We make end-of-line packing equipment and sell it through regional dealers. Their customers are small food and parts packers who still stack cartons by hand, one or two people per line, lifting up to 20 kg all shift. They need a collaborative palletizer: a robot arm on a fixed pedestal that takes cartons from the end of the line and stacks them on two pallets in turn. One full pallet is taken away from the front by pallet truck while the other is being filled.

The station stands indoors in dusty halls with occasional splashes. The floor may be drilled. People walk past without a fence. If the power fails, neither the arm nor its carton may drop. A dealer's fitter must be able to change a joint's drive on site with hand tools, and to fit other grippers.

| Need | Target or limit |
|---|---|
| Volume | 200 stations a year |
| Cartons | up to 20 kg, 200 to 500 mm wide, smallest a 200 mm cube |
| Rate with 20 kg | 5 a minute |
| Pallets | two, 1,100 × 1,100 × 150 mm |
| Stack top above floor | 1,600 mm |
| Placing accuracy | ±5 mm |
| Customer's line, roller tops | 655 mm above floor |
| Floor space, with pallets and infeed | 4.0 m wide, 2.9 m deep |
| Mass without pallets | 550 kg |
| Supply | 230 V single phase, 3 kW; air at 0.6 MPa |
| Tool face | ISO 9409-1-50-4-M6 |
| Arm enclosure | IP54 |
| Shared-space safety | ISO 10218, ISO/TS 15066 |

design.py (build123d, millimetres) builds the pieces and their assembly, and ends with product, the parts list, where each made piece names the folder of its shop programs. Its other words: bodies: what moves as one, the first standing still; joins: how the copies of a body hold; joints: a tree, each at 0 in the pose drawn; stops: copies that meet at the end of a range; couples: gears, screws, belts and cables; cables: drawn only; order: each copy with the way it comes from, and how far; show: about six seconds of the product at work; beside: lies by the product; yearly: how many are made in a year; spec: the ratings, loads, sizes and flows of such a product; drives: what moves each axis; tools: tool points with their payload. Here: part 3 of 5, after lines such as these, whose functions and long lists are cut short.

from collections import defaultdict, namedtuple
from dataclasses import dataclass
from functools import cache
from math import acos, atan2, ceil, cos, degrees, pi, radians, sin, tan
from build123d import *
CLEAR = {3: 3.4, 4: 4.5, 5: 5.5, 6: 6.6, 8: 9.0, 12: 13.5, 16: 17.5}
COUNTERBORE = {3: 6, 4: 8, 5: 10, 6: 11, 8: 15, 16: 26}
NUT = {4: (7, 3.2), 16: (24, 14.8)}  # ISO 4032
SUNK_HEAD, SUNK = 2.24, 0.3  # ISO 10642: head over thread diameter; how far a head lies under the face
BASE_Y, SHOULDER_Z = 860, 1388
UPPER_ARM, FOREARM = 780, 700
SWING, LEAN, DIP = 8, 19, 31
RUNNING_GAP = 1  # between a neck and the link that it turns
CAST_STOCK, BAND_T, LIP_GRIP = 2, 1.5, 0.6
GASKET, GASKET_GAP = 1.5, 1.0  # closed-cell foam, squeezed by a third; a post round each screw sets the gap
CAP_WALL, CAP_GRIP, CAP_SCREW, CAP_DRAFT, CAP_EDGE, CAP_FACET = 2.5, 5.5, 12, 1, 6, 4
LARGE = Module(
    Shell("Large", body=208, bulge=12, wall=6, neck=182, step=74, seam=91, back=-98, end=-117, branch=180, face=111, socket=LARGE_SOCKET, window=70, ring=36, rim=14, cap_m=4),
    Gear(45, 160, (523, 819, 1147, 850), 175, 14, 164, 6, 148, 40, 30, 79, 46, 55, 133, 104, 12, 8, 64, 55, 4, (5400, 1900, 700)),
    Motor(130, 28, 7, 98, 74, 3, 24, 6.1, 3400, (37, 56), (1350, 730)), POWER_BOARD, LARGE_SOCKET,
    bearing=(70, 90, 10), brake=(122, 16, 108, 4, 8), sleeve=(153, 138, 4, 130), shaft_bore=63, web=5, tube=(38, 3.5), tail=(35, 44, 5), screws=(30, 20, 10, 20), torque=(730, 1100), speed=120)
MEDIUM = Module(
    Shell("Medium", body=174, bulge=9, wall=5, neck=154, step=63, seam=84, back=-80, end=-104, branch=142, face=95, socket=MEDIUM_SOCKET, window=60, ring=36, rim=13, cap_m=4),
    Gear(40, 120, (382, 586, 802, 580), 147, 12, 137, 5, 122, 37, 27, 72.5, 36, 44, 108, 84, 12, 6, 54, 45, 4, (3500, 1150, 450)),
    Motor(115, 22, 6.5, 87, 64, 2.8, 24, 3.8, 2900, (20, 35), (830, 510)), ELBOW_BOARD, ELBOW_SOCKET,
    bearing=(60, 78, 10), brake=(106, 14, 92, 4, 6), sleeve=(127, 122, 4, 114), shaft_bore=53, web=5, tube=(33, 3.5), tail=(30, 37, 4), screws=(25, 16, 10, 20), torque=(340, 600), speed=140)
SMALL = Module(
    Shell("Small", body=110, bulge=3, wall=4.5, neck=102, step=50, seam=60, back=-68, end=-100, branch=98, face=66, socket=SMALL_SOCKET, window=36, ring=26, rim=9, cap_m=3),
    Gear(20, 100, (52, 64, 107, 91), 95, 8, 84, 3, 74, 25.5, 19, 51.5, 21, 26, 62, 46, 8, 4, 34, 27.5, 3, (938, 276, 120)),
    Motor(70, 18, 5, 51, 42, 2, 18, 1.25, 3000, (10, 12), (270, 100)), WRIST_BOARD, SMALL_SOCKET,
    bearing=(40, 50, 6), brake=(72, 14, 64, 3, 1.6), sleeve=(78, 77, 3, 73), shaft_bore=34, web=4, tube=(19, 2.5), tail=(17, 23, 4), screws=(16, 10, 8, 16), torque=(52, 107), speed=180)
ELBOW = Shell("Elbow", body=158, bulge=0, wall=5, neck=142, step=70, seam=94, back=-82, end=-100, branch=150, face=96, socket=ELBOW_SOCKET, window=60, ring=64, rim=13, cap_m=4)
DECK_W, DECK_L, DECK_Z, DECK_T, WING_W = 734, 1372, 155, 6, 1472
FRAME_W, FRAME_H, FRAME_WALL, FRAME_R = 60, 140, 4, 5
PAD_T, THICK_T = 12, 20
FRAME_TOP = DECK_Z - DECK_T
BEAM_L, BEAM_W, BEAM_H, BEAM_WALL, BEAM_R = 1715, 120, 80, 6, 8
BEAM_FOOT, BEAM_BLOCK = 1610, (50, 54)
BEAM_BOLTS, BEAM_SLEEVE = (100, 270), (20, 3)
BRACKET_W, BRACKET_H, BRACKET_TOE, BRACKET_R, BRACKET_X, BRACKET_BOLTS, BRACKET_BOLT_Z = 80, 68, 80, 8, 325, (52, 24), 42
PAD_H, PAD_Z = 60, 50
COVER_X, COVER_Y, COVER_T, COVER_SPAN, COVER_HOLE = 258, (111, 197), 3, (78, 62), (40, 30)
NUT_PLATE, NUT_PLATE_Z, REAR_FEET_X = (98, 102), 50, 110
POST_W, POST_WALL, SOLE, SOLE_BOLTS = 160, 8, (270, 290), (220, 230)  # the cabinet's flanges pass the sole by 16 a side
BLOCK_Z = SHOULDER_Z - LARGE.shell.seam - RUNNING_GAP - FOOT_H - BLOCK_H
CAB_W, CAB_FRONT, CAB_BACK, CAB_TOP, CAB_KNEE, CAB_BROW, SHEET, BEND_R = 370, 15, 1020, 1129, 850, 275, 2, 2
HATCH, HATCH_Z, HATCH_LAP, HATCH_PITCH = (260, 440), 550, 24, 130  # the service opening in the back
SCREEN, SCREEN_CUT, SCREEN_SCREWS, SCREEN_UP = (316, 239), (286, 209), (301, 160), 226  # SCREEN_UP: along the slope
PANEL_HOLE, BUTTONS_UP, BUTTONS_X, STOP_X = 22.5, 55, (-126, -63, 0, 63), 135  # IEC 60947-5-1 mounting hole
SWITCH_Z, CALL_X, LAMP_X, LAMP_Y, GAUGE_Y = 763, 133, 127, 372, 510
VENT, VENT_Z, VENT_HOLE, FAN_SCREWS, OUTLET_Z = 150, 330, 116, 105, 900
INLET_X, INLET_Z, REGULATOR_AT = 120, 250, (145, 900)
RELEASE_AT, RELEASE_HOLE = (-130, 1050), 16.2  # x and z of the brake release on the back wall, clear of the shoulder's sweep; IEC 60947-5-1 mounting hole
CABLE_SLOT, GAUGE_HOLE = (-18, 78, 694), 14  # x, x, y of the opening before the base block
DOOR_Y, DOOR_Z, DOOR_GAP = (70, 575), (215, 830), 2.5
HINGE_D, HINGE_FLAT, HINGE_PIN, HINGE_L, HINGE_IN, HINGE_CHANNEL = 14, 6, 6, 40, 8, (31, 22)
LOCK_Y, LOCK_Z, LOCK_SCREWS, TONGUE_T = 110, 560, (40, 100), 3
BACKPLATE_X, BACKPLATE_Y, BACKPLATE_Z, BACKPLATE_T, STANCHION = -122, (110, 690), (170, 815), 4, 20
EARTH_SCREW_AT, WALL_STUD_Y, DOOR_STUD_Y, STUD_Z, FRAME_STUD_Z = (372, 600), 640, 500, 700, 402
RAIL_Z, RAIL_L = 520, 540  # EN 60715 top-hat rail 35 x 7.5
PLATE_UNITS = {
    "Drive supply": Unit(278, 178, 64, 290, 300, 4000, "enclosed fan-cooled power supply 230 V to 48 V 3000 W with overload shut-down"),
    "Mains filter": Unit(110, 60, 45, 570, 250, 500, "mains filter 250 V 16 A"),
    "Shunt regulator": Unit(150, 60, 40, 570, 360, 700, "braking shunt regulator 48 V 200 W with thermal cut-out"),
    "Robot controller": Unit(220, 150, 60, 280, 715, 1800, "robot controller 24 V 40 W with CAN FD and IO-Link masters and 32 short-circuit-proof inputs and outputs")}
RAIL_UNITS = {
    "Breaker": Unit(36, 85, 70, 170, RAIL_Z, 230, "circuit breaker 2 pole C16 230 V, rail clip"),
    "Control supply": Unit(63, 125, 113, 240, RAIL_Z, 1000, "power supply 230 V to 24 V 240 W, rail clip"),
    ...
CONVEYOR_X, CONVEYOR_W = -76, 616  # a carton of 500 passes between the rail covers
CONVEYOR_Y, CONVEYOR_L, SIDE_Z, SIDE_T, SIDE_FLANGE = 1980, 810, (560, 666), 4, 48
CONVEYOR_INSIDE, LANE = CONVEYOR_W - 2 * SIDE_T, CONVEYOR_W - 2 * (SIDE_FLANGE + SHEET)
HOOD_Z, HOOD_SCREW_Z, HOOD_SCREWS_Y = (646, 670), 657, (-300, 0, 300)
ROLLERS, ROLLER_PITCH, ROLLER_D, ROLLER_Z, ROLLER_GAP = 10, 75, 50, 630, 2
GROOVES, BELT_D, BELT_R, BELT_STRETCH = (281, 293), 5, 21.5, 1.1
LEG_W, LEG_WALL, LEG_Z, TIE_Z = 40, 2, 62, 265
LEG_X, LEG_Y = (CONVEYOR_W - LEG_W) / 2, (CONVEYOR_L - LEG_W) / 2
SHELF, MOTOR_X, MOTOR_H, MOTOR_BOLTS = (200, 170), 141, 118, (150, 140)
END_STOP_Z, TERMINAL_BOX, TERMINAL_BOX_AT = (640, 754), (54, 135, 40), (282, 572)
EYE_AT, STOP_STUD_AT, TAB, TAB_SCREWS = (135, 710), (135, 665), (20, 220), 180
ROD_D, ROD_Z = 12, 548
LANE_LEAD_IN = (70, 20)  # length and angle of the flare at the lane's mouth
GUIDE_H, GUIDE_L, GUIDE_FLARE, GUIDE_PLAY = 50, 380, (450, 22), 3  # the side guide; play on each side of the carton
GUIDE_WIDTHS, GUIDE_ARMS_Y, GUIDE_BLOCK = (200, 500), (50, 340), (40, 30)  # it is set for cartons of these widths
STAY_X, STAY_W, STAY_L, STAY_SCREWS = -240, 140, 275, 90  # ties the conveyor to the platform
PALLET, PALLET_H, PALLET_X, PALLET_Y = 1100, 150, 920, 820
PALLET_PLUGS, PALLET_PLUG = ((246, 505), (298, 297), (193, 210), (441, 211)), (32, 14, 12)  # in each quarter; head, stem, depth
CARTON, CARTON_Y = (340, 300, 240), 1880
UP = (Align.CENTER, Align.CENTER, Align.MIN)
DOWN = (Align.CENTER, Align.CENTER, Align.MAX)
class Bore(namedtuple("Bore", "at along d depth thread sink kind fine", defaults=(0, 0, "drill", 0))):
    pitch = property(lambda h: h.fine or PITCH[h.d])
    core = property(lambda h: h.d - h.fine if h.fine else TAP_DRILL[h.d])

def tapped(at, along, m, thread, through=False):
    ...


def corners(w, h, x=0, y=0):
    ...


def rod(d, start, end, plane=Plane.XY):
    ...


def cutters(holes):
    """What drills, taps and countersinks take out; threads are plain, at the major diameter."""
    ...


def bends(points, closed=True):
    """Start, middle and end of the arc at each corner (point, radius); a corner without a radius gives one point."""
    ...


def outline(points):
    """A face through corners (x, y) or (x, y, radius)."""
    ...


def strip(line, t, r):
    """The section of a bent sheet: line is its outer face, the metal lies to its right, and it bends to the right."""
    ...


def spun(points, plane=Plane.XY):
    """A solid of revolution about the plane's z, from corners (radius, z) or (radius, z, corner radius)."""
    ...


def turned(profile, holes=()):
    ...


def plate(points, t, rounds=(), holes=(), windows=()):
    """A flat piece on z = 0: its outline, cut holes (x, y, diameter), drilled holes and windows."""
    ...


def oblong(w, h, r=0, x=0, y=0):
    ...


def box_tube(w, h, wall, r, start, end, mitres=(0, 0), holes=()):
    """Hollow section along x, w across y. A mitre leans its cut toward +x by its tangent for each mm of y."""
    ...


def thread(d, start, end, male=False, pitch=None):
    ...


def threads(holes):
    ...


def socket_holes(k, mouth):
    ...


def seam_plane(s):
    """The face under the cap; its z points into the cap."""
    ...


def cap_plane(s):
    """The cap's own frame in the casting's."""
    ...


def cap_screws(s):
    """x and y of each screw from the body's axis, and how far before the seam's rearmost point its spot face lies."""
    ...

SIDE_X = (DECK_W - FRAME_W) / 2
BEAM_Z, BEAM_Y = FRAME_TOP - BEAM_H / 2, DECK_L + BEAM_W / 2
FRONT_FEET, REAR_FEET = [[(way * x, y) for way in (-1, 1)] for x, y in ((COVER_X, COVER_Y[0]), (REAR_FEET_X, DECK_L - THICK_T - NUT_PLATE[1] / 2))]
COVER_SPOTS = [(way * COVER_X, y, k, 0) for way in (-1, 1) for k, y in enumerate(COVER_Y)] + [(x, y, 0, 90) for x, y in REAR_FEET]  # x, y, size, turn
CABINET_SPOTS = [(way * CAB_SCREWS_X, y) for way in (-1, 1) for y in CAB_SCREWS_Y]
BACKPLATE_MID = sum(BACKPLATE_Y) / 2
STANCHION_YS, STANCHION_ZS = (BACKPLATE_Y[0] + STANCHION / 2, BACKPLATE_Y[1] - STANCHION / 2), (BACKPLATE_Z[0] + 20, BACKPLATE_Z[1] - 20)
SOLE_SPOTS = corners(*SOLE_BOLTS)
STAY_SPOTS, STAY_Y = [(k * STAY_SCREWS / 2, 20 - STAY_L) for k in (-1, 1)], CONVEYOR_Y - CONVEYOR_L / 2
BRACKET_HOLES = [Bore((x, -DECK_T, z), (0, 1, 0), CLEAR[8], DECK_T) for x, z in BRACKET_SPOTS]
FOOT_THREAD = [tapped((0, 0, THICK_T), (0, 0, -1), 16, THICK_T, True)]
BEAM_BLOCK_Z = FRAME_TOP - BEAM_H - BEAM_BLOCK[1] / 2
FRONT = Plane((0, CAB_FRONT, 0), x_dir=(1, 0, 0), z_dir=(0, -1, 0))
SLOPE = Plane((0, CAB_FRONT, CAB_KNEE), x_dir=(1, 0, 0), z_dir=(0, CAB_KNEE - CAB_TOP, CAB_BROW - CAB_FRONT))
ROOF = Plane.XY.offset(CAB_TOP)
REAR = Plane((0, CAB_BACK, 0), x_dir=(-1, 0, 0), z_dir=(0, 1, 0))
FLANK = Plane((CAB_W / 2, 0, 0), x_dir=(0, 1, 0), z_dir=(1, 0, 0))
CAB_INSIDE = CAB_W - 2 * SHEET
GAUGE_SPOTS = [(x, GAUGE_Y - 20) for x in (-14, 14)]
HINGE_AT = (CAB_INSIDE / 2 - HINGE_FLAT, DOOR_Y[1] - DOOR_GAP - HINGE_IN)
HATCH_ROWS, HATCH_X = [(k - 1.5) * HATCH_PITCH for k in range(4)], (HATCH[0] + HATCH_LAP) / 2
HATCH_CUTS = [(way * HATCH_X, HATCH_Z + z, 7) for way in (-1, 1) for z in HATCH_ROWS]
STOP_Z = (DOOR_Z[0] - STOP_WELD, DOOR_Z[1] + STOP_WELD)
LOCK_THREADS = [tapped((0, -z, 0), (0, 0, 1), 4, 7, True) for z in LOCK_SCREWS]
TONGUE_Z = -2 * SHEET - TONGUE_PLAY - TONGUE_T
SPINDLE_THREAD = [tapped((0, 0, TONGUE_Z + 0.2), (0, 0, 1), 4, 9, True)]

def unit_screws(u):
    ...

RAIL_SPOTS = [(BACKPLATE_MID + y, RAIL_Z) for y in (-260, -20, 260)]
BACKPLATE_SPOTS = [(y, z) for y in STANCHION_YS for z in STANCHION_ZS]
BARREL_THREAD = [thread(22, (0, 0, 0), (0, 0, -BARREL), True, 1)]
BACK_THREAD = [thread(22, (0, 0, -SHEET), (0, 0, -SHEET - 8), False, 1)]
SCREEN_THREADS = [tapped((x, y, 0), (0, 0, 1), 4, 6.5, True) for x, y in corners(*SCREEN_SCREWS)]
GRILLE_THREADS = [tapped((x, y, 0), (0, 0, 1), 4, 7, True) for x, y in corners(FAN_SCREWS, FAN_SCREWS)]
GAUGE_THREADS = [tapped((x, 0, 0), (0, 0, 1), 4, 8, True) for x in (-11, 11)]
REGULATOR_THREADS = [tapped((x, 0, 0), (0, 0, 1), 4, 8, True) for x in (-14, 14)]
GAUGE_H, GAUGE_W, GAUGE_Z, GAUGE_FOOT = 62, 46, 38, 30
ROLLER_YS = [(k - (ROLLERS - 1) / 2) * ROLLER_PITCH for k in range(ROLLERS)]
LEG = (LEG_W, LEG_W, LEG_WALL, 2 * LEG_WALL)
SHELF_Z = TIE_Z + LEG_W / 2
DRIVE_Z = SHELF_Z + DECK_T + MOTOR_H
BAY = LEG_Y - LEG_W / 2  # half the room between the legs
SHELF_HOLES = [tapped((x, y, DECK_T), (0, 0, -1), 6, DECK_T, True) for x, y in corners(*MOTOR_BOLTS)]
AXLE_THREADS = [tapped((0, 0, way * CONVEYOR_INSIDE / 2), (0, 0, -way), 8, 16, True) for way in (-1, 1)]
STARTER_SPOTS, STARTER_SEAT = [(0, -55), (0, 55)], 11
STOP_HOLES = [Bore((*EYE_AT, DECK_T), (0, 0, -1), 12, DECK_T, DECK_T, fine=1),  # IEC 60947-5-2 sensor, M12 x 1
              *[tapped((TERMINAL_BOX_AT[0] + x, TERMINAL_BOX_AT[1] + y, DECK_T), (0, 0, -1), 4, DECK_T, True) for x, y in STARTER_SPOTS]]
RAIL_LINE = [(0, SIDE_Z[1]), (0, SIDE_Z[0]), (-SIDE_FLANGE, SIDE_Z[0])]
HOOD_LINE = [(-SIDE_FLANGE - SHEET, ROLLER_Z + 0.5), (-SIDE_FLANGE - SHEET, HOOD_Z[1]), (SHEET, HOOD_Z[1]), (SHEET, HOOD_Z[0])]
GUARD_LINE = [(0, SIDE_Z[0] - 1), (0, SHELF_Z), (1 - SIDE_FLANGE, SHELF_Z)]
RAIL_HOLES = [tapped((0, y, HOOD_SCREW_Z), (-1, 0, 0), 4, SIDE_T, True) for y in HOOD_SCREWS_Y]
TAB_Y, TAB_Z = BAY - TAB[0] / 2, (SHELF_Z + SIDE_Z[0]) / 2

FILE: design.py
TAB_HOLES = [tapped((0, way * TAB_SCREWS / 2, DECK_T), (0, 0, -1), 4, DECK_T, True) for way in (-1, 1)]
GUARD_SPOTS = corners(2 * TAB_Y, TAB_SCREWS, 0, TAB_Z)


def make_conveyor_rail():
    with BuildPart() as rail:
        extrude(Plane.XZ * strip(RAIL_LINE, SIDE_T, SIDE_T), CONVEYOR_L / 2, both=True)
        extrude(Plane.XY.offset(SIDE_Z[0]) * outline(oblong(12, ROLLER_D + 8, 3, GROOVES[0] - CONVEYOR_W / 2, ROLLER_YS[0])), SIDE_T, mode=Mode.SUBTRACT)  # the drive belt's way
        add(cutters(RAIL_HOLES + [Bore((0, y, ROLLER_Z), (-1, 0, 0), CLEAR[8], SIDE_T) for y in ROLLER_YS]), mode=Mode.SUBTRACT)
    return rail.part


def make_rail_cover():
    """Screwed to the rail; its inner leg is a comb over the rollers, and guides the carton."""
    with BuildPart() as hood:
        extrude(Plane.XZ * strip(HOOD_LINE, SHEET, BEND_R), CONVEYOR_L / 2 - 1, both=True)
        add(cutters([Bore((-SIDE_FLANGE, y, ROLLER_Z), (-1, 0, 0), ROLLER_D + 2 * ROLLER_GAP, SHEET) for y in ROLLER_YS]
                    + [Bore((0, y, HOOD_SCREW_Z), (1, 0, 0), CLEAR[5], SHEET) for y in HOOD_SCREWS_Y]), mode=Mode.SUBTRACT)
    return hood.part


def make_belt_guard():
    with BuildPart() as guard:
        extrude(Plane.XZ * strip(GUARD_LINE, SHEET, BEND_R), BAY - 1, both=True)
        add(cutters([Bore((0, y, z), (-1, 0, 0), CLEAR[5], SHEET) for y, z in GUARD_SPOTS]), mode=Mode.SUBTRACT)
    return guard.part


def make_inner_guard():
    """Shuts the belts off from the lane: the lower half of the comb, with a hole for the motor's pulley."""
    top, hole, half = ROLLER_Z - 0.5, ROLLER_D + 2 * ROLLER_GAP, ROD_D / 2 + 0.5
    notch = [(-CONVEYOR_L / 2, ROD_Z + half), (half - LEG_Y, ROD_Z + half, 6), (half - LEG_Y, ROD_Z - half, 6), (-CONVEYOR_L / 2, ROD_Z - half)]  # for the tie rod
    return plate(oblong(CONVEYOR_L, top - SHELF_Z, 0, 0, (top + SHELF_Z) / 2) + notch, SHEET, [(y, ROLLER_Z, hole) for y in ROLLER_YS] + [(ROLLER_YS[0], DRIVE_Z, hole)])


def make_conveyor_leg(): return box_tube(*LEG, 0, SIDE_Z[0] - LEG_Z)
def make_conveyor_tie(): return box_tube(*LEG, LEG_W / 2 - LEG_X, LEG_X - LEG_W / 2)
def make_leg_plate(): return plate(oblong(LEG_W, LEG_W, 2 * LEG_WALL), THICK_T, holes=FOOT_THREAD)
def make_motor_shelf(): return plate(oblong(*SHELF, 6), DECK_T, holes=SHELF_HOLES)
def make_guard_tab(): return plate(oblong(*TAB), DECK_T, holes=TAB_HOLES)
def make_rail_end(): return plate(oblong(SIDE_FLANGE, SIDE_Z[1] - SIDE_Z[0], 2), SHEET)


def make_tie_rod(): return turned([(0, LEG_W / 2 - LEG_X), (ROD_D, LEG_W / 2 - LEG_X), (ROD_D, LEG_X - LEG_W / 2), (0, LEG_X - LEG_W / 2)])


def make_lane_lead_in():
    length, angle = LANE_LEAD_IN
    return plate([(0, 0), (SIDE_FLANGE + SHEET, 0), (SIDE_FLANGE + SHEET, length, 6), (length * tan(radians(angle)), length, 6)], DECK_T)


# The side guide steers each carton over to the right rail cover; x = 0 is its face, y = 0 its end at the stop.
GUIDE_LINE = [(-GUIDE_FLARE[0] * sin(radians(GUIDE_FLARE[1])), GUIDE_L + GUIDE_FLARE[0] * cos(radians(GUIDE_FLARE[1]))), (0, GUIDE_L), (0, 0)]
GUIDE_SCREW_X = (SIDE_FLANGE - CONVEYOR_W) / 2
GUIDE_BLOCK_HOLES = [tapped((0, 0, PAD_T), (0, 0, -1), 8, PAD_T, True)]
STAY_LINE = [(0, SHELF_Z - DECK_Z), (0, 0), (-STAY_L, 0)]


def guide_x(width):
    """Where the guide's face stands for a carton of this width."""
    return LANE / 2 - width - 2 * GUIDE_PLAY


def make_side_guide():
    with BuildPart() as guide:
        extrude(strip(GUIDE_LINE, DECK_T, BRACKET_R), GUIDE_H, dir=(0, 0, 1))
    return guide.part


def make_guide_arm():
    far, near = (GUIDE_SCREW_X - guide_x(width) + DECK_T for width in GUIDE_WIDTHS)
    end, half = far - 20, GUIDE_BLOCK[1] / 2
    return plate([(0, -half), (0, half), (end, half, 8), (end, -half, 8)], DECK_T, windows=[oblong(near - far + CLEAR[8], CLEAR[8], CLEAR[8] / 2, (near + far) / 2)])


def make_guide_block(): return plate(oblong(*GUIDE_BLOCK, 4), PAD_T, holes=GUIDE_BLOCK_HOLES)


def make_conveyor_stay():
    with BuildPart() as stay:
        extrude(Plane.YZ * strip(STAY_LINE, DECK_T, BRACKET_R), STAY_W / 2, both=True)
        fillet(stay.edges().filter_by(Axis.Z).group_by(Axis.Y)[0], 8)
        with Locations(*STAY_SPOTS):
            Cylinder(CLEAR[8] / 2, DECK_T, align=UP, mode=Mode.SUBTRACT)
    return stay.part


def make_end_stop():
    half, (low, high), leg = CONVEYOR_W / 2 + SHEET, END_STOP_Z, TERMINAL_BOX_AT[0] - TERMINAL_BOX[0] / 2
    bottom = TERMINAL_BOX_AT[1] - TERMINAL_BOX[1] / 2
    return plate([(-half, low, 4), (leg, low, 4), (leg, bottom, 4), (half, bottom, 4), (half, high, 4), (-half, high, 4)], DECK_T, holes=STOP_HOLES)


def grooved(d, start, end, bore, grooves):
    with BuildPart() as wheel:
        with BuildSketch(Plane.XZ):
            add(outline([(bore / 2, start), (d / 2, start), (d / 2, end), (bore / 2, end)]))
            with Locations(*[(BELT_R + 5, z) for z in grooves]):
                SlotCenterToCenter(10, BELT_D, mode=Mode.SUBTRACT)
        revolve(axis=Axis.Z)
    return wheel.part


def make_roller(): return grooved(ROLLER_D, 1 - CONVEYOR_INSIDE / 2, CONVEYOR_INSIDE / 2 - 1, 14.2, GROOVES)
def make_roller_axle(): return turned([(0, -CONVEYOR_INSIDE / 2), (14, -CONVEYOR_INSIDE / 2), (14, CONVEYOR_INSIDE / 2), (0, CONVEYOR_INSIDE / 2)], AXLE_THREADS)


def make_round_belt(span):
    with BuildPart() as belt:
        with BuildLine() as path:
            add(outline(oblong(span + 2 * BELT_R, 2 * BELT_R, BELT_R, span / 2)).edges())
        with BuildSketch(Plane((span / 2, BELT_R, 0), z_dir=(1, 0, 0))):
            Circle(BELT_D / 2)
        sweep(path=path.wire())
    return belt.part


def make_gear_motor():
    """Its output axis is x, MOTOR_H above its foot."""
    with BuildPart() as motor:
        add(plate(oblong(180, 160, 6), 10, [(x, y, CLEAR[6]) for x, y in corners(*MOTOR_BOLTS)]))
        extrude(Plane.YZ.offset(20) * outline(oblong(116, MOTOR_H + 42, 12, 0, MOTOR_H / 2 + 26)), 75)
        add(spun([(0, -140), (52, -140, 10), (52, 20), (0, 20)], Plane((0, 0, MOTOR_H), z_dir=(1, 0, 0))))
        add(rod(18.2, 60, 96, Plane((0, 0, MOTOR_H), z_dir=(1, 0, 0))), mode=Mode.SUBTRACT)
    return motor.part


def make_motor_pulley():
    with BuildPart() as pulley:
        add(grooved(ROLLER_D, LANE / 2 - 2, GROOVES[0] + 6, 0, GROOVES[:1]))  # its hub fills the hole in the inner guard
        add(rod(18, MOTOR_X + 60.2, LANE / 2))
    return pulley.part


def make_terminal_box():
    with BuildPart() as box:
        extrude(outline(oblong(*TERMINAL_BOX[:2], 4)), TERMINAL_BOX[2])
        with Locations(*[(x, y, TERMINAL_BOX[2]) for x, y in STARTER_SPOTS]):
            CounterBoreHole(CLEAR[4] / 2, COUNTERBORE[4] / 2, TERMINAL_BOX[2] - STARTER_SEAT)
    return box.part


def make_photocell(): return turned([(0, 0.5), (12, 0.5), (12, DECK_T), (17, DECK_T), (17, DECK_T + 4), (12, DECK_T + 4), (12, 40, 1), (0, 40)])


PALLET_PLUG_SPOTS = [(i * x, k * y) for x, y in PALLET_PLUGS for i, k in corners(2, 2)]


def make_pallet():
    """A double-faced grid pallet for forks from four sides."""
    pads = [(i, k) for i in (0, 1, 5, 6) for k in (0, 5)]
    quarter = [corners(34, 32, 92 + 40 * i, 122 + 45 * k) for i in range(7) for k in range(6) if (i, k) not in pads]
    quarter += [corners(33, 40, 378 + 38 * i, 122 + 45 * k) for i in range(4) for k in range(6)]
    quarter += [corners(30, 266, 52, 235), corners(14, 266, 11, 235)] + [corners(8, 44, 27.5, 128 + 53 * k) for k in range(5)]
    quarter += [corners(124, 22, 68 + 131 * i, y) for i in range(4) for y in (18, 50, 82, 392, 424)]
    quarter += [corners(46, 38, 122 + 52 * i, y) for i in range(5) for y in (466, 510)] + [corners(w, 82, x, 488) for x, w in ((20, 28), (66, 40), (378, 22), (414, 34))]
    quarter += [[(442, 529), (442, 458), (513, 529)], [(456, 447), (527, 447), (527, 518)]]
    cells = [Wire.make_polygon([(i * x, k * y) for x, y in cell]) for cell in quarter for i, k in corners(2, 2)]
    drains = [(92 + 40 * i, 122 + 45 * k + y) for i, k in pads for y in (-12, 12)]
    cells += [Wire.make_circle(5, Plane((i * x, k * y, 0))) for x, y in drains for i, k in corners(2, 2)]
    head, stem, depth = PALLET_PLUG
    with BuildPart() as pallet:
        extrude(Face(outline(oblong(PALLET, PALLET, 30)).outer_wire(), cells), PALLET_H, dir=(0, 0, 1))
        with Locations((0, 0, PALLET_H / 2)), PolarLocations(228, 4):
            Box(266, PALLET, 88, mode=Mode.SUBTRACT)
        with Locations(*[(x, y, PALLET_H) for x, y in PALLET_PLUG_SPOTS]):
            Cylinder(head / 2 + 2, depth + 3, align=DOWN)
            Cylinder(stem / 2, depth + 3, align=DOWN, mode=Mode.SUBTRACT)
    return pallet.part


def make_pallet_plug():
    head, stem, depth = PALLET_PLUG
    return turned([(stem - 4, -depth), (stem + 0.3, -depth, 1), (stem + 0.3, 0), (head, 0), (head, 2, 1), (stem - 4, 2)])


def make_carton():
    with BuildPart() as carton:
        Box(*CARTON, align=UP)
        fillet(carton.edges(), 3)
    return carton.part


# ================================================================ where each copy stands, what holds it, and the order of assembly
PIECES, PLACES, PLACE_OF, SHAPES, BODIES = {}, defaultdict(list), {}, {}, {"frame": []}
JOINS, JOINTS, COUPLES, DRIVES, CABLES = [], [], [], [], []
STEEL, THIN_STEEL, ALLOY = "mild steel S235", "steel DC01", "aluminium 6061-T6"
YELLOW, WHITE, IVORY, GREY, BLACK = "#f5b014 paint", "#dcdcd8 paint", "#d9d6cd paint", "#a2a4a8 paint", "black plastic"
X, Y, Z = Vector(1, 0, 0), Vector(0, 1, 0), Vector(0, 0, 1)
FLIP = Rot(180, 0, 0)


def made(name, material, finish, holes=(), **more):
    PIECES[name] = {"folder": name.lower().replace(" ", "_").replace("-", "_"), "material": material, "finish": finish, **more}
    if threads(holes):
        PIECES[name]["threads"] = threads(holes)
    return name


def bought(name, sold, material, finish, grams, **more):
    PIECES[name] = {"bought": sold, "material": material, "finish": finish, "grams": grams, **more}
    return name


def put(name, place, body="frame"):
    place = place.location if isinstance(place, Plane) else place
    PLACES[name].append(place)
    copy = f"{name}-{len(PLACES[name])}"
    PLACE_OF[copy] = place
    BODIES.setdefault(body, []).append(copy)
    return copy


def frame(origin, x, z):
    return Plane(origin, x_dir=x, z_dir=z).location


def listed(v):
    return [round(c, 4) for c in v]


def point(place, p):
    return (place * Pos(p)).position


def way(place, v=Z):
    return point(place, v) - place.position


def step(copies, towards=None, travel=40):
    copies = [copies] if isinstance(copies, str) else list(copies)
    return [{"put": copies} if towards is None else {"put": copies, "from": listed(towards), "travel": travel}]


def moves(copies, *path):
    """A way in that is not straight: its moves, from the place outward."""
    return [{"put": [copies] if isinstance(copies, str) else copies, "path": [listed(p) for p in path]}]


def by_way(steps, *path):
    """The same copies, one at a time, by a way that is not straight."""
    return [s for old in steps for copy in old["put"] for s in moves(copy, *path)]


def group(name, steps, towards, travel):
    return [{"group": name, "steps": steps}] + step("@" + name, towards, travel)


def fitted(copies, how="opened"):
    return [{"put": [copy], "in_place": how} for copy in copies]


def screws(standard, m, length, place, seats, body="frame", deep=0):
    """Screws on their seats (point, way in), which may lie deep in a piece, and the steps that drive them."""
    name = f"{ {'ISO4762': 'Cap', 'ISO10642': 'Countersunk', 'ISO7380': 'Button', 'ISO4026': 'Set'}[standard]} screw M{m}x{length}"
    PIECES[name], SHAPES[name], rows = {"bought": f"{standard} M{m}x{length}"}, (standard, m, length), defaultdict(list)
    for at, along in seats:
        copy = put(name, place * Plane(at, z_dir=-Vector(along)).location, body)
        rows[tuple(listed(way(PLACE_OF[copy])))].append(copy)
    return [s for out, copies in rows.items() for s in step(copies, out, length + deep + 2)]


def singly(steps):
    return [{**s, "put": [copy]} for s in steps for copy in s["put"]]


def down(spots, z, along=(0, 0, -1)):
    return [((x, y, z), along) for x, y in spots]


def sunk_screws(m, length, place, holes, body):
    return screws("ISO10642", m, length, place, [(tuple(Vector(h.at) + Vector(h.along) * SUNK), h.along) for h in holes], body)


def join(how, first, *others):
    JOINS.extend([first, other, how] for other in others)


def course(d, place, body, *points):
    """A cable's way along straight runs with bends of a little over three diameters."""
    spots = [point(place, p) for p in points]
    runs = [(b - a).normalized() for a, b in zip(spots, spots[1:])]
    through = []
    for arc, before, after in zip(bends([(p, 3.1 * d) for p in spots], closed=False), runs[:1] + runs, runs + runs[-1:]):
        for p, heading in zip(arc, (before, (before + after).normalized(), after)):
            if not through or (p - Vector(through[-1][1])).length > 1:
                through.append([body, listed(p), listed(heading)])
    return through


def cable(d, finish, *courses):
    CABLES.append({"d": d, "finish": finish, "through": [p for c in courses for p in c]})


def wire(d, finish, *points):
    cable(d, finish, course(d, Location(), "frame", *points))


# ---------------------------------------------------------------- platform
ORDER = []
front = put(made("Front tube", STEEL, IVORY), Pos(0, FRAME_W / 2, FRAME_TOP - FRAME_H / 2))
sides = [put(made("Side tube", STEEL, IVORY), frame((k * SIDE_X, 0, FRAME_TOP - FRAME_H / 2), Y, Z * k)) for k in (-1, 1)]
crosses = [put(made("Cross tube", STEEL, IVORY), Pos(0, BASE_Y + k * (SOLE[1] + FRAME_W) / 2, FRAME_TOP - FRAME_H / 2)) for k in (-1, 1)]
rear_plate = put(made("Rear plate", STEEL, IVORY), frame((0, DECK_L, FRAME_TOP - FRAME_H / 2), X, -Y))
seat_plate = put(made("Seat plate", STEEL, IVORY), Pos(0, BASE_Y, FRAME_TOP - THICK_T))
FEET = FRONT_FEET + REAR_FEET
nut_plates = [put(made("Nut plate", STEEL, IVORY), Pos(x, y, NUT_PLATE_Z)) for x, y in FEET]
pads = [put(made("Bracket pad", STEEL, IVORY), frame((k * BRACKET_X, 0, PAD_Z), X, -Y)) for k in (-1, 1)]
deck = put(made("Deck", STEEL, IVORY), Pos(0, 0, FRAME_TOP))
wing = put(made("Rear deck", STEEL, IVORY), Pos(0, BEAM_Y, FRAME_TOP))
stanchions = [put(made("Stanchion", STEEL, IVORY), Pos(BACKPLATE_X - BACKPLATE_T - STANCHION / 2, y, DECK_Z)) for y in STANCHION_YS]
frame_stud = put(bought("Earth stud", "weld stud M6 x 16 with ring lug, toothed washer and nut", STEEL, "copper", 9), PLACE_OF[stanchions[0]] * frame((0, -STANCHION / 2, FRAME_STUD_Z - DECK_Z), X, -Y))
join("weld", front, *sides, *pads, *nut_plates[:2])  # MIG
for side, nut_plate in zip(sides, nut_plates):
    join("weld", side, *crosses, rear_plate, deck, nut_plate)
join("weld", rear_plate, *nut_plates[2:])
join("weld", seat_plate, *crosses)
join("weld", deck, front, wing, *stanchions)
join("weld", stanchions[0], frame_stud)
ORDER += (step(front) + step(sides, Y, 80) + step(crosses, Z, 160) + step(rear_plate, Y) + step(seat_plate, Z) + step(nut_plates, Z, 120)
          + step(pads, -Y) + step(deck, Z) + step(wing, Y) + step(stanchions, Z) + step(frame_stud, -Y))

made("Floor bracket", STEEL, IVORY), made("Cover plate", STEEL, IVORY), made("Small cover plate", STEEL, IVORY)
bought("Levelling foot", "levelling foot M16 x 110 with a hexagon socket, pad 60", "steel", "zinc steel", 330, threads=[thread(16, (0, 0, 20), (0, 0, 110), True)])
PIECES["Lock nut"], PIECES["Nut M4"] = {"bought": "ISO4032 M16"}, {"bought": "ISO4032 M4"}


def bracket_steps(place):
    return step(put("Floor bracket", place), way(place, -Y)) + screws("ISO4762", 8, 16, place, [(h.at, h.along) for h in BRACKET_HOLES])


def cover_steps(k, place):
    return step(put(("Cover plate", "Small cover plate")[k], place), Z) + screws("ISO4762", 6, 10, place, down([(i * COVER_SPAN[k] / 2, 0) for i in (-1, 1)], COVER_T))


for k in (-1, 1):
    half = frame((0, BEAM_Y, 0), X * k, Z)
    beam = put(made("Pallet beam", STEEL, IVORY), half * Pos(0, 0, BEAM_Z))
    end_cap = put(made("Beam cap", STEEL, IVORY), half * frame((BEAM_L - DECK_T, 0, BEAM_Z), Y, X))
    block = put(made("Beam block", STEEL, IVORY), half * Pos(BEAM_L - BEAM_BLOCK[0] / 2, 0, BEAM_BLOCK_Z))
    sleeves = [put(made("Beam sleeve", STEEL, IVORY), frame((k * x, DECK_L, BEAM_Z), X, Y)) for x in BEAM_BOLTS]
    join("weld", beam, end_cap, block, *sleeves)
    ORDER += group(f"beam {'left' if k < 0 else 'right'}", step(beam) + step(sleeves, Y, 130) + step(end_cap, X * k) + step(block, -Z), Y, 140)
    ORDER += screws("ISO4762", 12, 140, Location(), [((k * x, DECK_L + BEAM_W, BEAM_Z), (0, -1, 0)) for x in BEAM_BOLTS])
    ORDER += bracket_steps(half * frame((BEAM_L, 0, 0), Y, Z)) + cover_steps(0, half * Pos(BEAM_FOOT, 0, FRAME_TOP)) + bracket_steps(Pos(k * BRACKET_X, -PAD_T, 0))
# The feet are set and locked from above, through the holes under the covers; then the four brackets are anchored to the floor.
ORDER += step([put("Levelling foot", Pos(x, y, 0)) for x, y in FEET], -Z, 110) + step([put("Lock nut", Pos(x, y, NUT_PLATE_Z + THICK_T)) for x, y in FEET], Z, 100)
for x, y, k, turn in COVER_SPOTS:
    ORDER += cover_steps(k, Pos(x, y, DECK_Z) * Rot(0, 0, turn))

sole = put(made("Pedestal sole", STEEL, IVORY), Pos(0, BASE_Y, DECK_Z))
post = put(made("Pedestal tube", STEEL, IVORY), frame((0, BASE_Y, DECK_Z + THICK_T), Z, X))
head = put(made("Pedestal head", STEEL, IVORY), Pos(0, BASE_Y, BLOCK_Z - THICK_T))
join("weld", post, sole, head)
ORDER += group("pedestal", step(sole) + step(post, Z) + step(head, Z), Z, 40) + screws("ISO4762", 12, 45, PLACE_OF[sole], down(SOLE_SPOTS, THICK_T))

# ---------------------------------------------------------------- backplate
PANEL = frame((BACKPLATE_X, 0, 0), Y, X)
steps = step(put(made("Backplate", "galvanised steel DX51D", "zinc steel"), PANEL * Pos(0, 0, -BACKPLATE_T)))
rail = put(bought("Mounting rail", "top-hat rail EN 60715 35 x 7.5", "steel", "zinc steel", 180), PANEL * Pos(BACKPLATE_MID, RAIL_Z))
steps += step(rail, X) + screws("ISO7380", 4, 6, PANEL, down(RAIL_SPOTS, 1))
for name, u in PLATE_UNITS.items():
    steps += step(put(bought(name, u.sold, "aluminium", "aluminium", u.grams), PANEL * Pos(u.y, u.z)), X) + screws("ISO7380", 4, 6, PANEL * Pos(u.y, u.z), down(unit_screws(u), 2))
for name, u in RAIL_UNITS.items():
    unit = put(bought(name, u.sold, "PA6 V0", "light grey plastic", u.grams), PANEL * Pos(u.y, u.z))
    join("clamp", unit, rail)
    steps += step(unit, Y, BACKPLATE_Y[1] + u.w - u.y)  # each also snaps on and off from the front by its spring clip
bought("Earth screw", "earth screw M4 with ring lug and toothed lock washer", "brass", "brass", 4, threads=[thread(4, (0, 0, 0), (0, 0, -BACKPLATE_T - 1), True)])
steps += step(put("Earth screw", PANEL * Pos(*EARTH_SCREW_AT)), X, 12)
ORDER += group("backplate", steps, X, 40) + screws("ISO4762", 6, 12, PANEL, down(BACKPLATE_SPOTS, 0))

# ---------------------------------------------------------------- cabinet
wrap = put(made("Cabinet front", THIN_STEEL, IVORY), Location())
left, right = put(made("Cabinet left side", THIN_STEEL, IVORY), Pos(-CAB_W / 2, 0, 0)), put(made("Cabinet right side", THIN_STEEL, IVORY), Pos(CAB_W / 2, 0, 0))
back = put(made("Cabinet back", THIN_STEEL, IVORY), REAR.offset(-SHEET))
door_stop = put(made("Door stop", THIN_STEEL, IVORY), FLANK.offset(-2 * SHEET))
channel = put(made("Hinge channel", THIN_STEEL, IVORY), Pos(CAB_INSIDE / 2, HINGE_AT[1], STOP_Z[0]))
door = put(made("Door", THIN_STEEL, IVORY), FLANK.offset(-SHEET), "door")

hinges = [Pos(*HINGE_AT, DOOR_Z[0] + DOOR_GAP), Pos(*HINGE_AT, DOOR_Z[1] - DOOR_GAP) * FLIP]
knuckles = [put(made("Hinge knuckle", STEEL, IVORY), h, "door") for h in hinges]
pins = [put(made("Hinge pin", STEEL, IVORY), h * Pos(0, 0, -0.5 * k)) for k, h in enumerate(hinges)]
wall_stud, door_stud = [put("Earth stud", frame((CAB_INSIDE / 2, y, STUD_Z), Y, -X), body) for y, body in ((WALL_STUD_Y, "frame"), (DOOR_STUD_Y, "door"))]
join("weld", wrap, left, right, back)  # TIG corner seams
join("weld", back, left, right)
join("weld", right, door_stop, channel, *pins, wall_stud)
join("weld", door, *knuckles, door_stud)
steps = (step(right) + step(door_stop, -X) + step(wall_stud, -X) + group("door leaf", step(door) + step(knuckles, -X) + step(door_stud, -X), X, 40) + step(pins[0], -Z, 18) + step(pins[1], Z, 18)
         + step(channel, -X) + step(wrap, -X) + step(left, -X))
nut_strips = [put(made("Nut strip", STEEL, IVORY), REAR.location * Pos(k * HATCH_X, HATCH_Z, -SHEET - DECK_T)) for k in (-1, 1)]
join("weld", back, *nut_strips)
steps += group("back wall", step(back) + step(nut_strips, -Y), Y, 40)

lock = FLANK.location * Pos(LOCK_Y, LOCK_Z)
sold = "quarter-turn cabinet lock with lever handle, key and detent, 8 mm square"
lock_case = put(bought("Lock case", sold, "zinc", "chrome", 120, threads=threads(LOCK_THREADS)), lock, "door")
lock_handle = put(bought("Lock handle", sold, "zinc", "dark grey paint", 80, threads=threads(SPINDLE_THREAD)), lock, "lock")
tongue = put(made("Lock tongue", STEEL, "zinc steel"), lock * Pos(0, 0, TONGUE_Z), "lock")
washer = put(bought("Tongue washer", "large washer ISO 7093 M4", "steel", "zinc steel", 1), lock * Pos(0, 0, TONGUE_Z - 1), "lock")
steps += step([lock_case, lock_handle], X) + by_way(screws("ISO7380", 4, 8, lock, down([h.at[:2] for h in LOCK_THREADS], -SHEET, (0, 0, 1)), "door") + step([tongue, washer])
                                                    + screws("ISO7380", 4, 8, lock, down([(0, 0)], TONGUE_Z - 1, (0, 0, 1)), "lock"), X * -100, Z * -600)
DOOR_SWING = 2 * degrees(atan2(HINGE_IN + DOOR_GAP, HINGE_FLAT + SHEET))
JOINTS += [{"name": "door", "type": "hinge", "on": "frame", "moves": "door", "at": [*HINGE_AT, DOOR_Z[0]], "axis": [0, 0, 1], "range": [0, round(DOOR_SWING, 1)], "after": {"lock": 90}, "holds_by": "hand"},
           {"name": "lock", "type": "hinge", "on": "door", "moves": "lock", "at": listed(lock.position), "axis": [-1, 0, 0], "range": [0, 90], "holds_by": [lock_handle, lock_case]}]

for colour, finish in (("Red", "#b0202a"), ("Green", "#1a9a62"), ("Lit red", "#f0484a"), ("Blue", "#1c3f94")):
    bought(f"{colour} button", f"push button head 22 mm, {colour.lower()}", "PC", f"{finish} plastic", 18, threads=BARREL_THREAD)
bought("Stop button", "emergency stop head 40 mm, turn to release", "PC", "#d8342c plastic", 35, threads=BARREL_THREAD)
bought("Isolator knob", "isolator handle 22 mm mounting", "PA6", BLACK, 60, threads=BARREL_THREAD)
bought("Legend holder", "legend holder 30 x 46", "ABS", BLACK, 2), bought("Stop collar", "emergency stop collar 52", "ABS", "#f0c820 plastic", 3)
bought("Isolator plate", "isolator escutcheon 66 x 66", "ABS", "light grey plastic", 8)
bought("Contact block", "contact block 1 NO 1 NC with LED, 24 V, with ring nut", "PA6 V0", "dark grey plastic", 25, threads=BACK_THREAD)
bought("Stop contact block", "contact block 2 NC 24 V with ring nut", "PA6 V0", "dark grey plastic", 35, threads=BACK_THREAD)
bought("Isolator switch", "load isolator switch 2 pole 230 V 25 A with ring nut", "PA6 V0", "dark grey plastic", 160, threads=BACK_THREAD)
CONTACTS, ISOLATOR = (30, 40, 50), (50, 54, 70)
DEVICES = [(f"{colour} button", "Legend holder", "Contact block", SLOPE.location * Pos(x, BUTTONS_UP)) for colour, x in zip(("Red", "Green", "Lit red", "Blue"), BUTTONS_X)]
DEVICES += [("Stop button", "Stop collar", "Stop contact block", SLOPE.location * Pos(STOP_X, BUTTONS_UP)), ("Isolator knob", "Isolator plate", "Isolator switch", FRONT.location * Pos(0, SWITCH_Z))]
DEVICES += [("Blue button", "Legend holder", "Contact block", FRONT.location * Pos(k * CALL_X, SWITCH_Z)) for k in (-1, 1)]
for knob, legend, contacts, at in DEVICES:
    steps += step(put(legend, at), way(at)) + step(put(knob, at), way(at)) + step(put(contacts, at), -way(at), 18)
bought("Dome lamp", "signal lamp with buzzer 24 V 2 W, M22", "PC", "white plastic", 45, threads=BARREL_THREAD)
bought("Ring nut", "panel nut M22 x 1", "PA6", BLACK, 3, threads=[thread(22, (0, 0, 0), (0, 0, 8), False, 1)])
for k in (-1, 1):
    at = ROOF.location * Pos(k * LAMP_X, LAMP_Y)
    steps += step(put("Dome lamp", at), Z) + step(put("Ring nut", at * Pos(0, 0, -SHEET - 8)), -Z, 18)

screen, sold = SLOPE.location * Pos(0, SCREEN_UP), "touch screen 12.1 inch 24 V 12 W, with brass inserts"
steps += step([put(bought("Screen case", sold, "ABS", "white plastic", 1700, threads=threads(SCREEN_THREADS)), screen),
               put(bought("Screen frame", sold, "PC", "#14161e plastic", 55), screen * Pos(0, 0, 5.5)),
               put(bought("Screen bed", sold, "rubber EPDM", "black rubber", 6), screen * Pos(0, 0, 5.5)),
               put(bought("Screen glass", sold, "glass", "#b4c4f8 plastic", 170), screen * Pos(0, 0, 6.5))], way(screen), 60)
for x, y in corners(*SCREEN_SCREWS):
    steps += moves(screws("ISO7380", 4, 8, screen, down([(x, y)], -SHEET, (0, 0, 1)))[0]["put"], way(screen) * -150, X * -x, Z * -1000)
bought("Vent grille", "louvred filter grille 150 x 150 for a 120 fan, with brass inserts", "ABS", "#d0d0c4 plastic", 130, threads=threads(GRILLE_THREADS))
vent, outlet = FRONT.location * Pos(0, VENT_Z), REAR.location * Pos(0, OUTLET_Z)
steps += step(put("Vent grille", vent), -Y) + step(put(bought("Fan", "fan 120 x 120 x 25 with finger guard, 24 V 5 W", "PBT-GF30", BLACK, 180), vent * Pos(0, 0, -SHEET) * FLIP), Y)
steps += screws("ISO4762", 4, 35, vent, down(corners(FAN_SCREWS, FAN_SCREWS), -SHEET - 27, (0, 0, 1)))
steps += step(put("Vent grille", outlet), Y) + screws("ISO7380", 4, 8, outlet, down(corners(FAN_SCREWS, FAN_SCREWS), -SHEET, (0, 0, 1)))
gauge = Pos(0, GAUGE_Y, CAB_TOP)
dial = gauge * frame((0, -SHEET, GAUGE_Z), X, -Y)
steps += step(put(made("Gauge bracket", THIN_STEEL, "zinc steel"), gauge), Z) + screws("ISO7380", 4, 10, Location(), down(GAUGE_SPOTS, CAB_TOP + SHEET))
steps += step([put("Nut M4", Pos(x, y, CAB_TOP - SHEET - NUT[4][1])) for x, y in GAUGE_SPOTS], -Z, 12)
steps += step(put(bought("Pressure switch", "digital pressure switch 0 to 1 MPa, 24 V", "ABS", "white plastic", 45, threads=threads(GAUGE_THREADS)), dial), -Y)
steps += screws("ISO7380", 4, 8, dial, down([h.at[:2] for h in GAUGE_THREADS], -SHEET, (0, 0, 1)))
grommet = put(bought("Roof grommet", f"rubber grommet for a {GAUGE_HOLE} mm hole", "rubber EPDM", "black rubber", 0.3), Pos(0, GAUGE_Y + 36, CAB_TOP))
join("press", grommet, wrap)
steps += step(grommet, Z, 10) + moves(put(bought("Cable entry", "split cable entry grommet with strain relief", "rubber EPDM", "black rubber", 32), ROOF), Y * 70, Z * 10)
roof_seal = put(made("Roof seal", "rubber EPDM", "black rubber"), Pos(0, BASE_Y, CAB_TOP))
join("glue", roof_seal, wrap)
steps += step(roof_seal, Z)
air = REAR.location * Pos(-REGULATOR_AT[0], REGULATOR_AT[1])
steps += step(put(bought("Filter regulator", "air filter regulator G1/4 with shut-off valve and rear outlets, 0.8 MPa", "aluminium", "light grey paint", 280, threads=threads(REGULATOR_THREADS)), air), Y)
steps += by_way(screws("ISO7380", 4, 8, air, down([h.at[:2] for h in REGULATOR_THREADS], -SHEET, (0, 0, 1))), Y * -80, X * -air.position.X, Z * -900)
bought("Cable gland", "cable gland M20 x 1.5", "PA6", BLACK, 12, threads=[thread(20, (0, 0, 0), (0, 0, -10), True, 1.5)])
bought("Gland nut", "gland lock nut M20 x 1.5", "PA6", BLACK, 3, threads=[thread(20, (0, 0, 0), (0, 0, 6), False, 1.5)])
for x in (-INLET_X, 0, INLET_X):  # conveyor's signals, conveyor's power, mains
    at = REAR.location * Pos(x, INLET_Z)
    steps += step(put("Cable gland", at), Y) + step(put("Gland nut", at * Pos(0, 0, -SHEET - 6)), -Y, 12)
release = REAR.location * Pos(-RELEASE_AT[0], RELEASE_AT[1])
bought("Release button", "flush hold-to-run push button M16 x 1, 60 V 3 A", "stainless steel 304", "blackened steel", 14, threads=[thread(16, (0, 0, 0), (0, 0, -8), True, 1)])
bought("Release nut", "panel nut M16 x 1", "brass", "nickel", 4, threads=[thread(16, (0, 0, 0), (0, 0, 4), False, 1)])
steps += step(put("Release button", release), Y) + step(put("Release nut", release * Pos(0, 0, -SHEET - 4)), -Y, 18)
# The cabinet is set on a bead of sealant. Its screws, the pedestal's, and the nuts and screws in the back wall are reached through the door and the service opening.
ORDER += group("cabinet", steps, Z, 1000)
for x, y in CABINET_SPOTS:
    lane = (POST_W + HATCH[0]) / 4 * (-1 if x < 0 and y > BACKPLATE_Y[1] else 1)
    ORDER += by_way(screws("ISO4762", 6, 10, Location(), down([(x, y)], DECK_Z + SHEET)), Z * 290, X * (lane - x), Y * CAB_BACK)
ORDER += step(put(made("Service gasket", "foam", "black rubber"), REAR), Y) + step(put(made("Service cover", THIN_STEEL, IVORY), REAR.offset(GASKET_GAP)), Y)
ORDER += screws("ISO7380", 6, 12, REAR.location, down([cut[:2] for cut in HATCH_CUTS], GASKET_GAP + SHEET))

# ---------------------------------------------------------------- the arm's frames
ACROSS = Vector(cos(radians(SWING)), sin(radians(SWING)), 0)
AWAY = Z.cross(ACROSS)
RISE, REACH = AWAY * sin(radians(LEAN)) + Z * cos(radians(LEAN)), AWAY * cos(radians(DIP)) - Z * sin(radians(DIP))
WRIST_PITCH = SMALL.shell.seam + RUNNING_GAP + SMALL.shell.face
AT_J1 = Vector(0, BASE_Y, SHOULDER_Z)
AT_J2 = AT_J1 + ACROSS * (LARGE.shell.face + RUNNING_GAP + LARGE.shell.seam)
AT_J3 = AT_J2 + RISE * UPPER_ARM
AT_ELBOW = AT_J3 - ACROSS * (MEDIUM.shell.seam + RUNNING_GAP + ELBOW.face)
AT_J4 = AT_ELBOW + REACH * FOREARM
AT_J5 = AT_J4 + ACROSS * WRIST_PITCH
AT_J6 = AT_J5 + AWAY * WRIST_PITCH
ARM, ELBOW_AT = frame(AT_J1, ACROSS, Z), frame(AT_ELBOW, ACROSS, REACH)
Axle = namedtuple("Axle", "name module origin branch axis clock link next sense range")  # clock: x of the output side; sense -1: the casting is on the moving link
AXLES = [Axle("J1", LARGE, AT_J1, ACROSS, -Z, X, "shoulder", "frame", -1, [-180 - SWING, 180 - SWING]),
         Axle("J2", LARGE, AT_J2, RISE, -ACROSS, -Z, "upper arm", "shoulder", -1, [-180 + LEAN, 180 + LEAN]),
         Axle("J3", MEDIUM, AT_J3, -RISE, -ACROSS, REACH, "upper arm", "forearm", 1, [-160 - (90 + DIP - LEAN), 160 - (90 + DIP - LEAN)]),
         Axle("J4", SMALL, AT_J4, -REACH, ACROSS, AWAY, "forearm", "wrist 1", 1, [-180, 180]),
         Axle("J5", SMALL, AT_J5, -ACROSS, AWAY, -Z, "wrist 1", "wrist 2", 1, [-180, 180]),
         Axle("J6", SMALL, AT_J6, -AWAY, -Z, ACROSS, "wrist 2", "tool", 1, [-360, 360])]
CASE = {a.name: frame(a.origin, a.branch, a.axis) for a in AXLES}


def cap_steps(s, place, body):
    face = place * cap_plane(s).location
    seal = put(made(f"{s.name} gasket", "foam", "#e0a010 rubber"), place * seam_plane(s).location, body)
    lid = put(made(f"{s.name} cap", "ABS", "#f5b014 plastic"), face, body)
    return (step(seal, way(face), 70) + step(lid, way(face), 80)
            + screws("ISO4762", s.cap_m, CAP_SCREW, face, [((x, y, CAP_GRIP - z), (0, 0, -1)) for x, y, z in cap_screws(s)], body, s.body / 3))


def bearing_rings(name, size, place, outer, inner, clearance="CN"):
    sold, grams = "thin section ball bearing {} x {} x {}, sealed, clearance {}".format(*size, clearance), round((size[1] ** 2 - size[0] ** 2) * size[2] / 480)
    return [put(bought(f"{name} {side} ring", sold, "bearing steel", "bright steel", grams), place, body) for side, body in (("outer", outer), ("inner", inner))]


def dowel_step(d, face, owner, body):
    """A pin pressed half into its owner's face."""
    PIECES[f"Dowel {d}"] = {"bought": f"ISO2338 {d}x{2 * d}"}
    pin = put(f"Dowel {d}", face * Pos(0, 0, -d), body)
    join("press", pin, owner)
    return step(pin, way(face), 10)


def socket_steps(k, mouth, body, owner, band=None, finish="#f0aa12 rubber"):
    steps = sunk_screws(k.m, k.screw, mouth, socket_holes(k, Plane.XY), body)
    if band:
        ring_band = put(bought(band, f"flat rubber band {k.outside} x {k.band} x {BAND_T}", "silicone", finish, round(k.outside * k.depth / 180)), mouth, body)
        join("press", ring_band, owner)  # its own stretch holds it
        steps += fitted([ring_band], "wound")  # an endless band, parked on the neck and rolled over the screws
    return steps
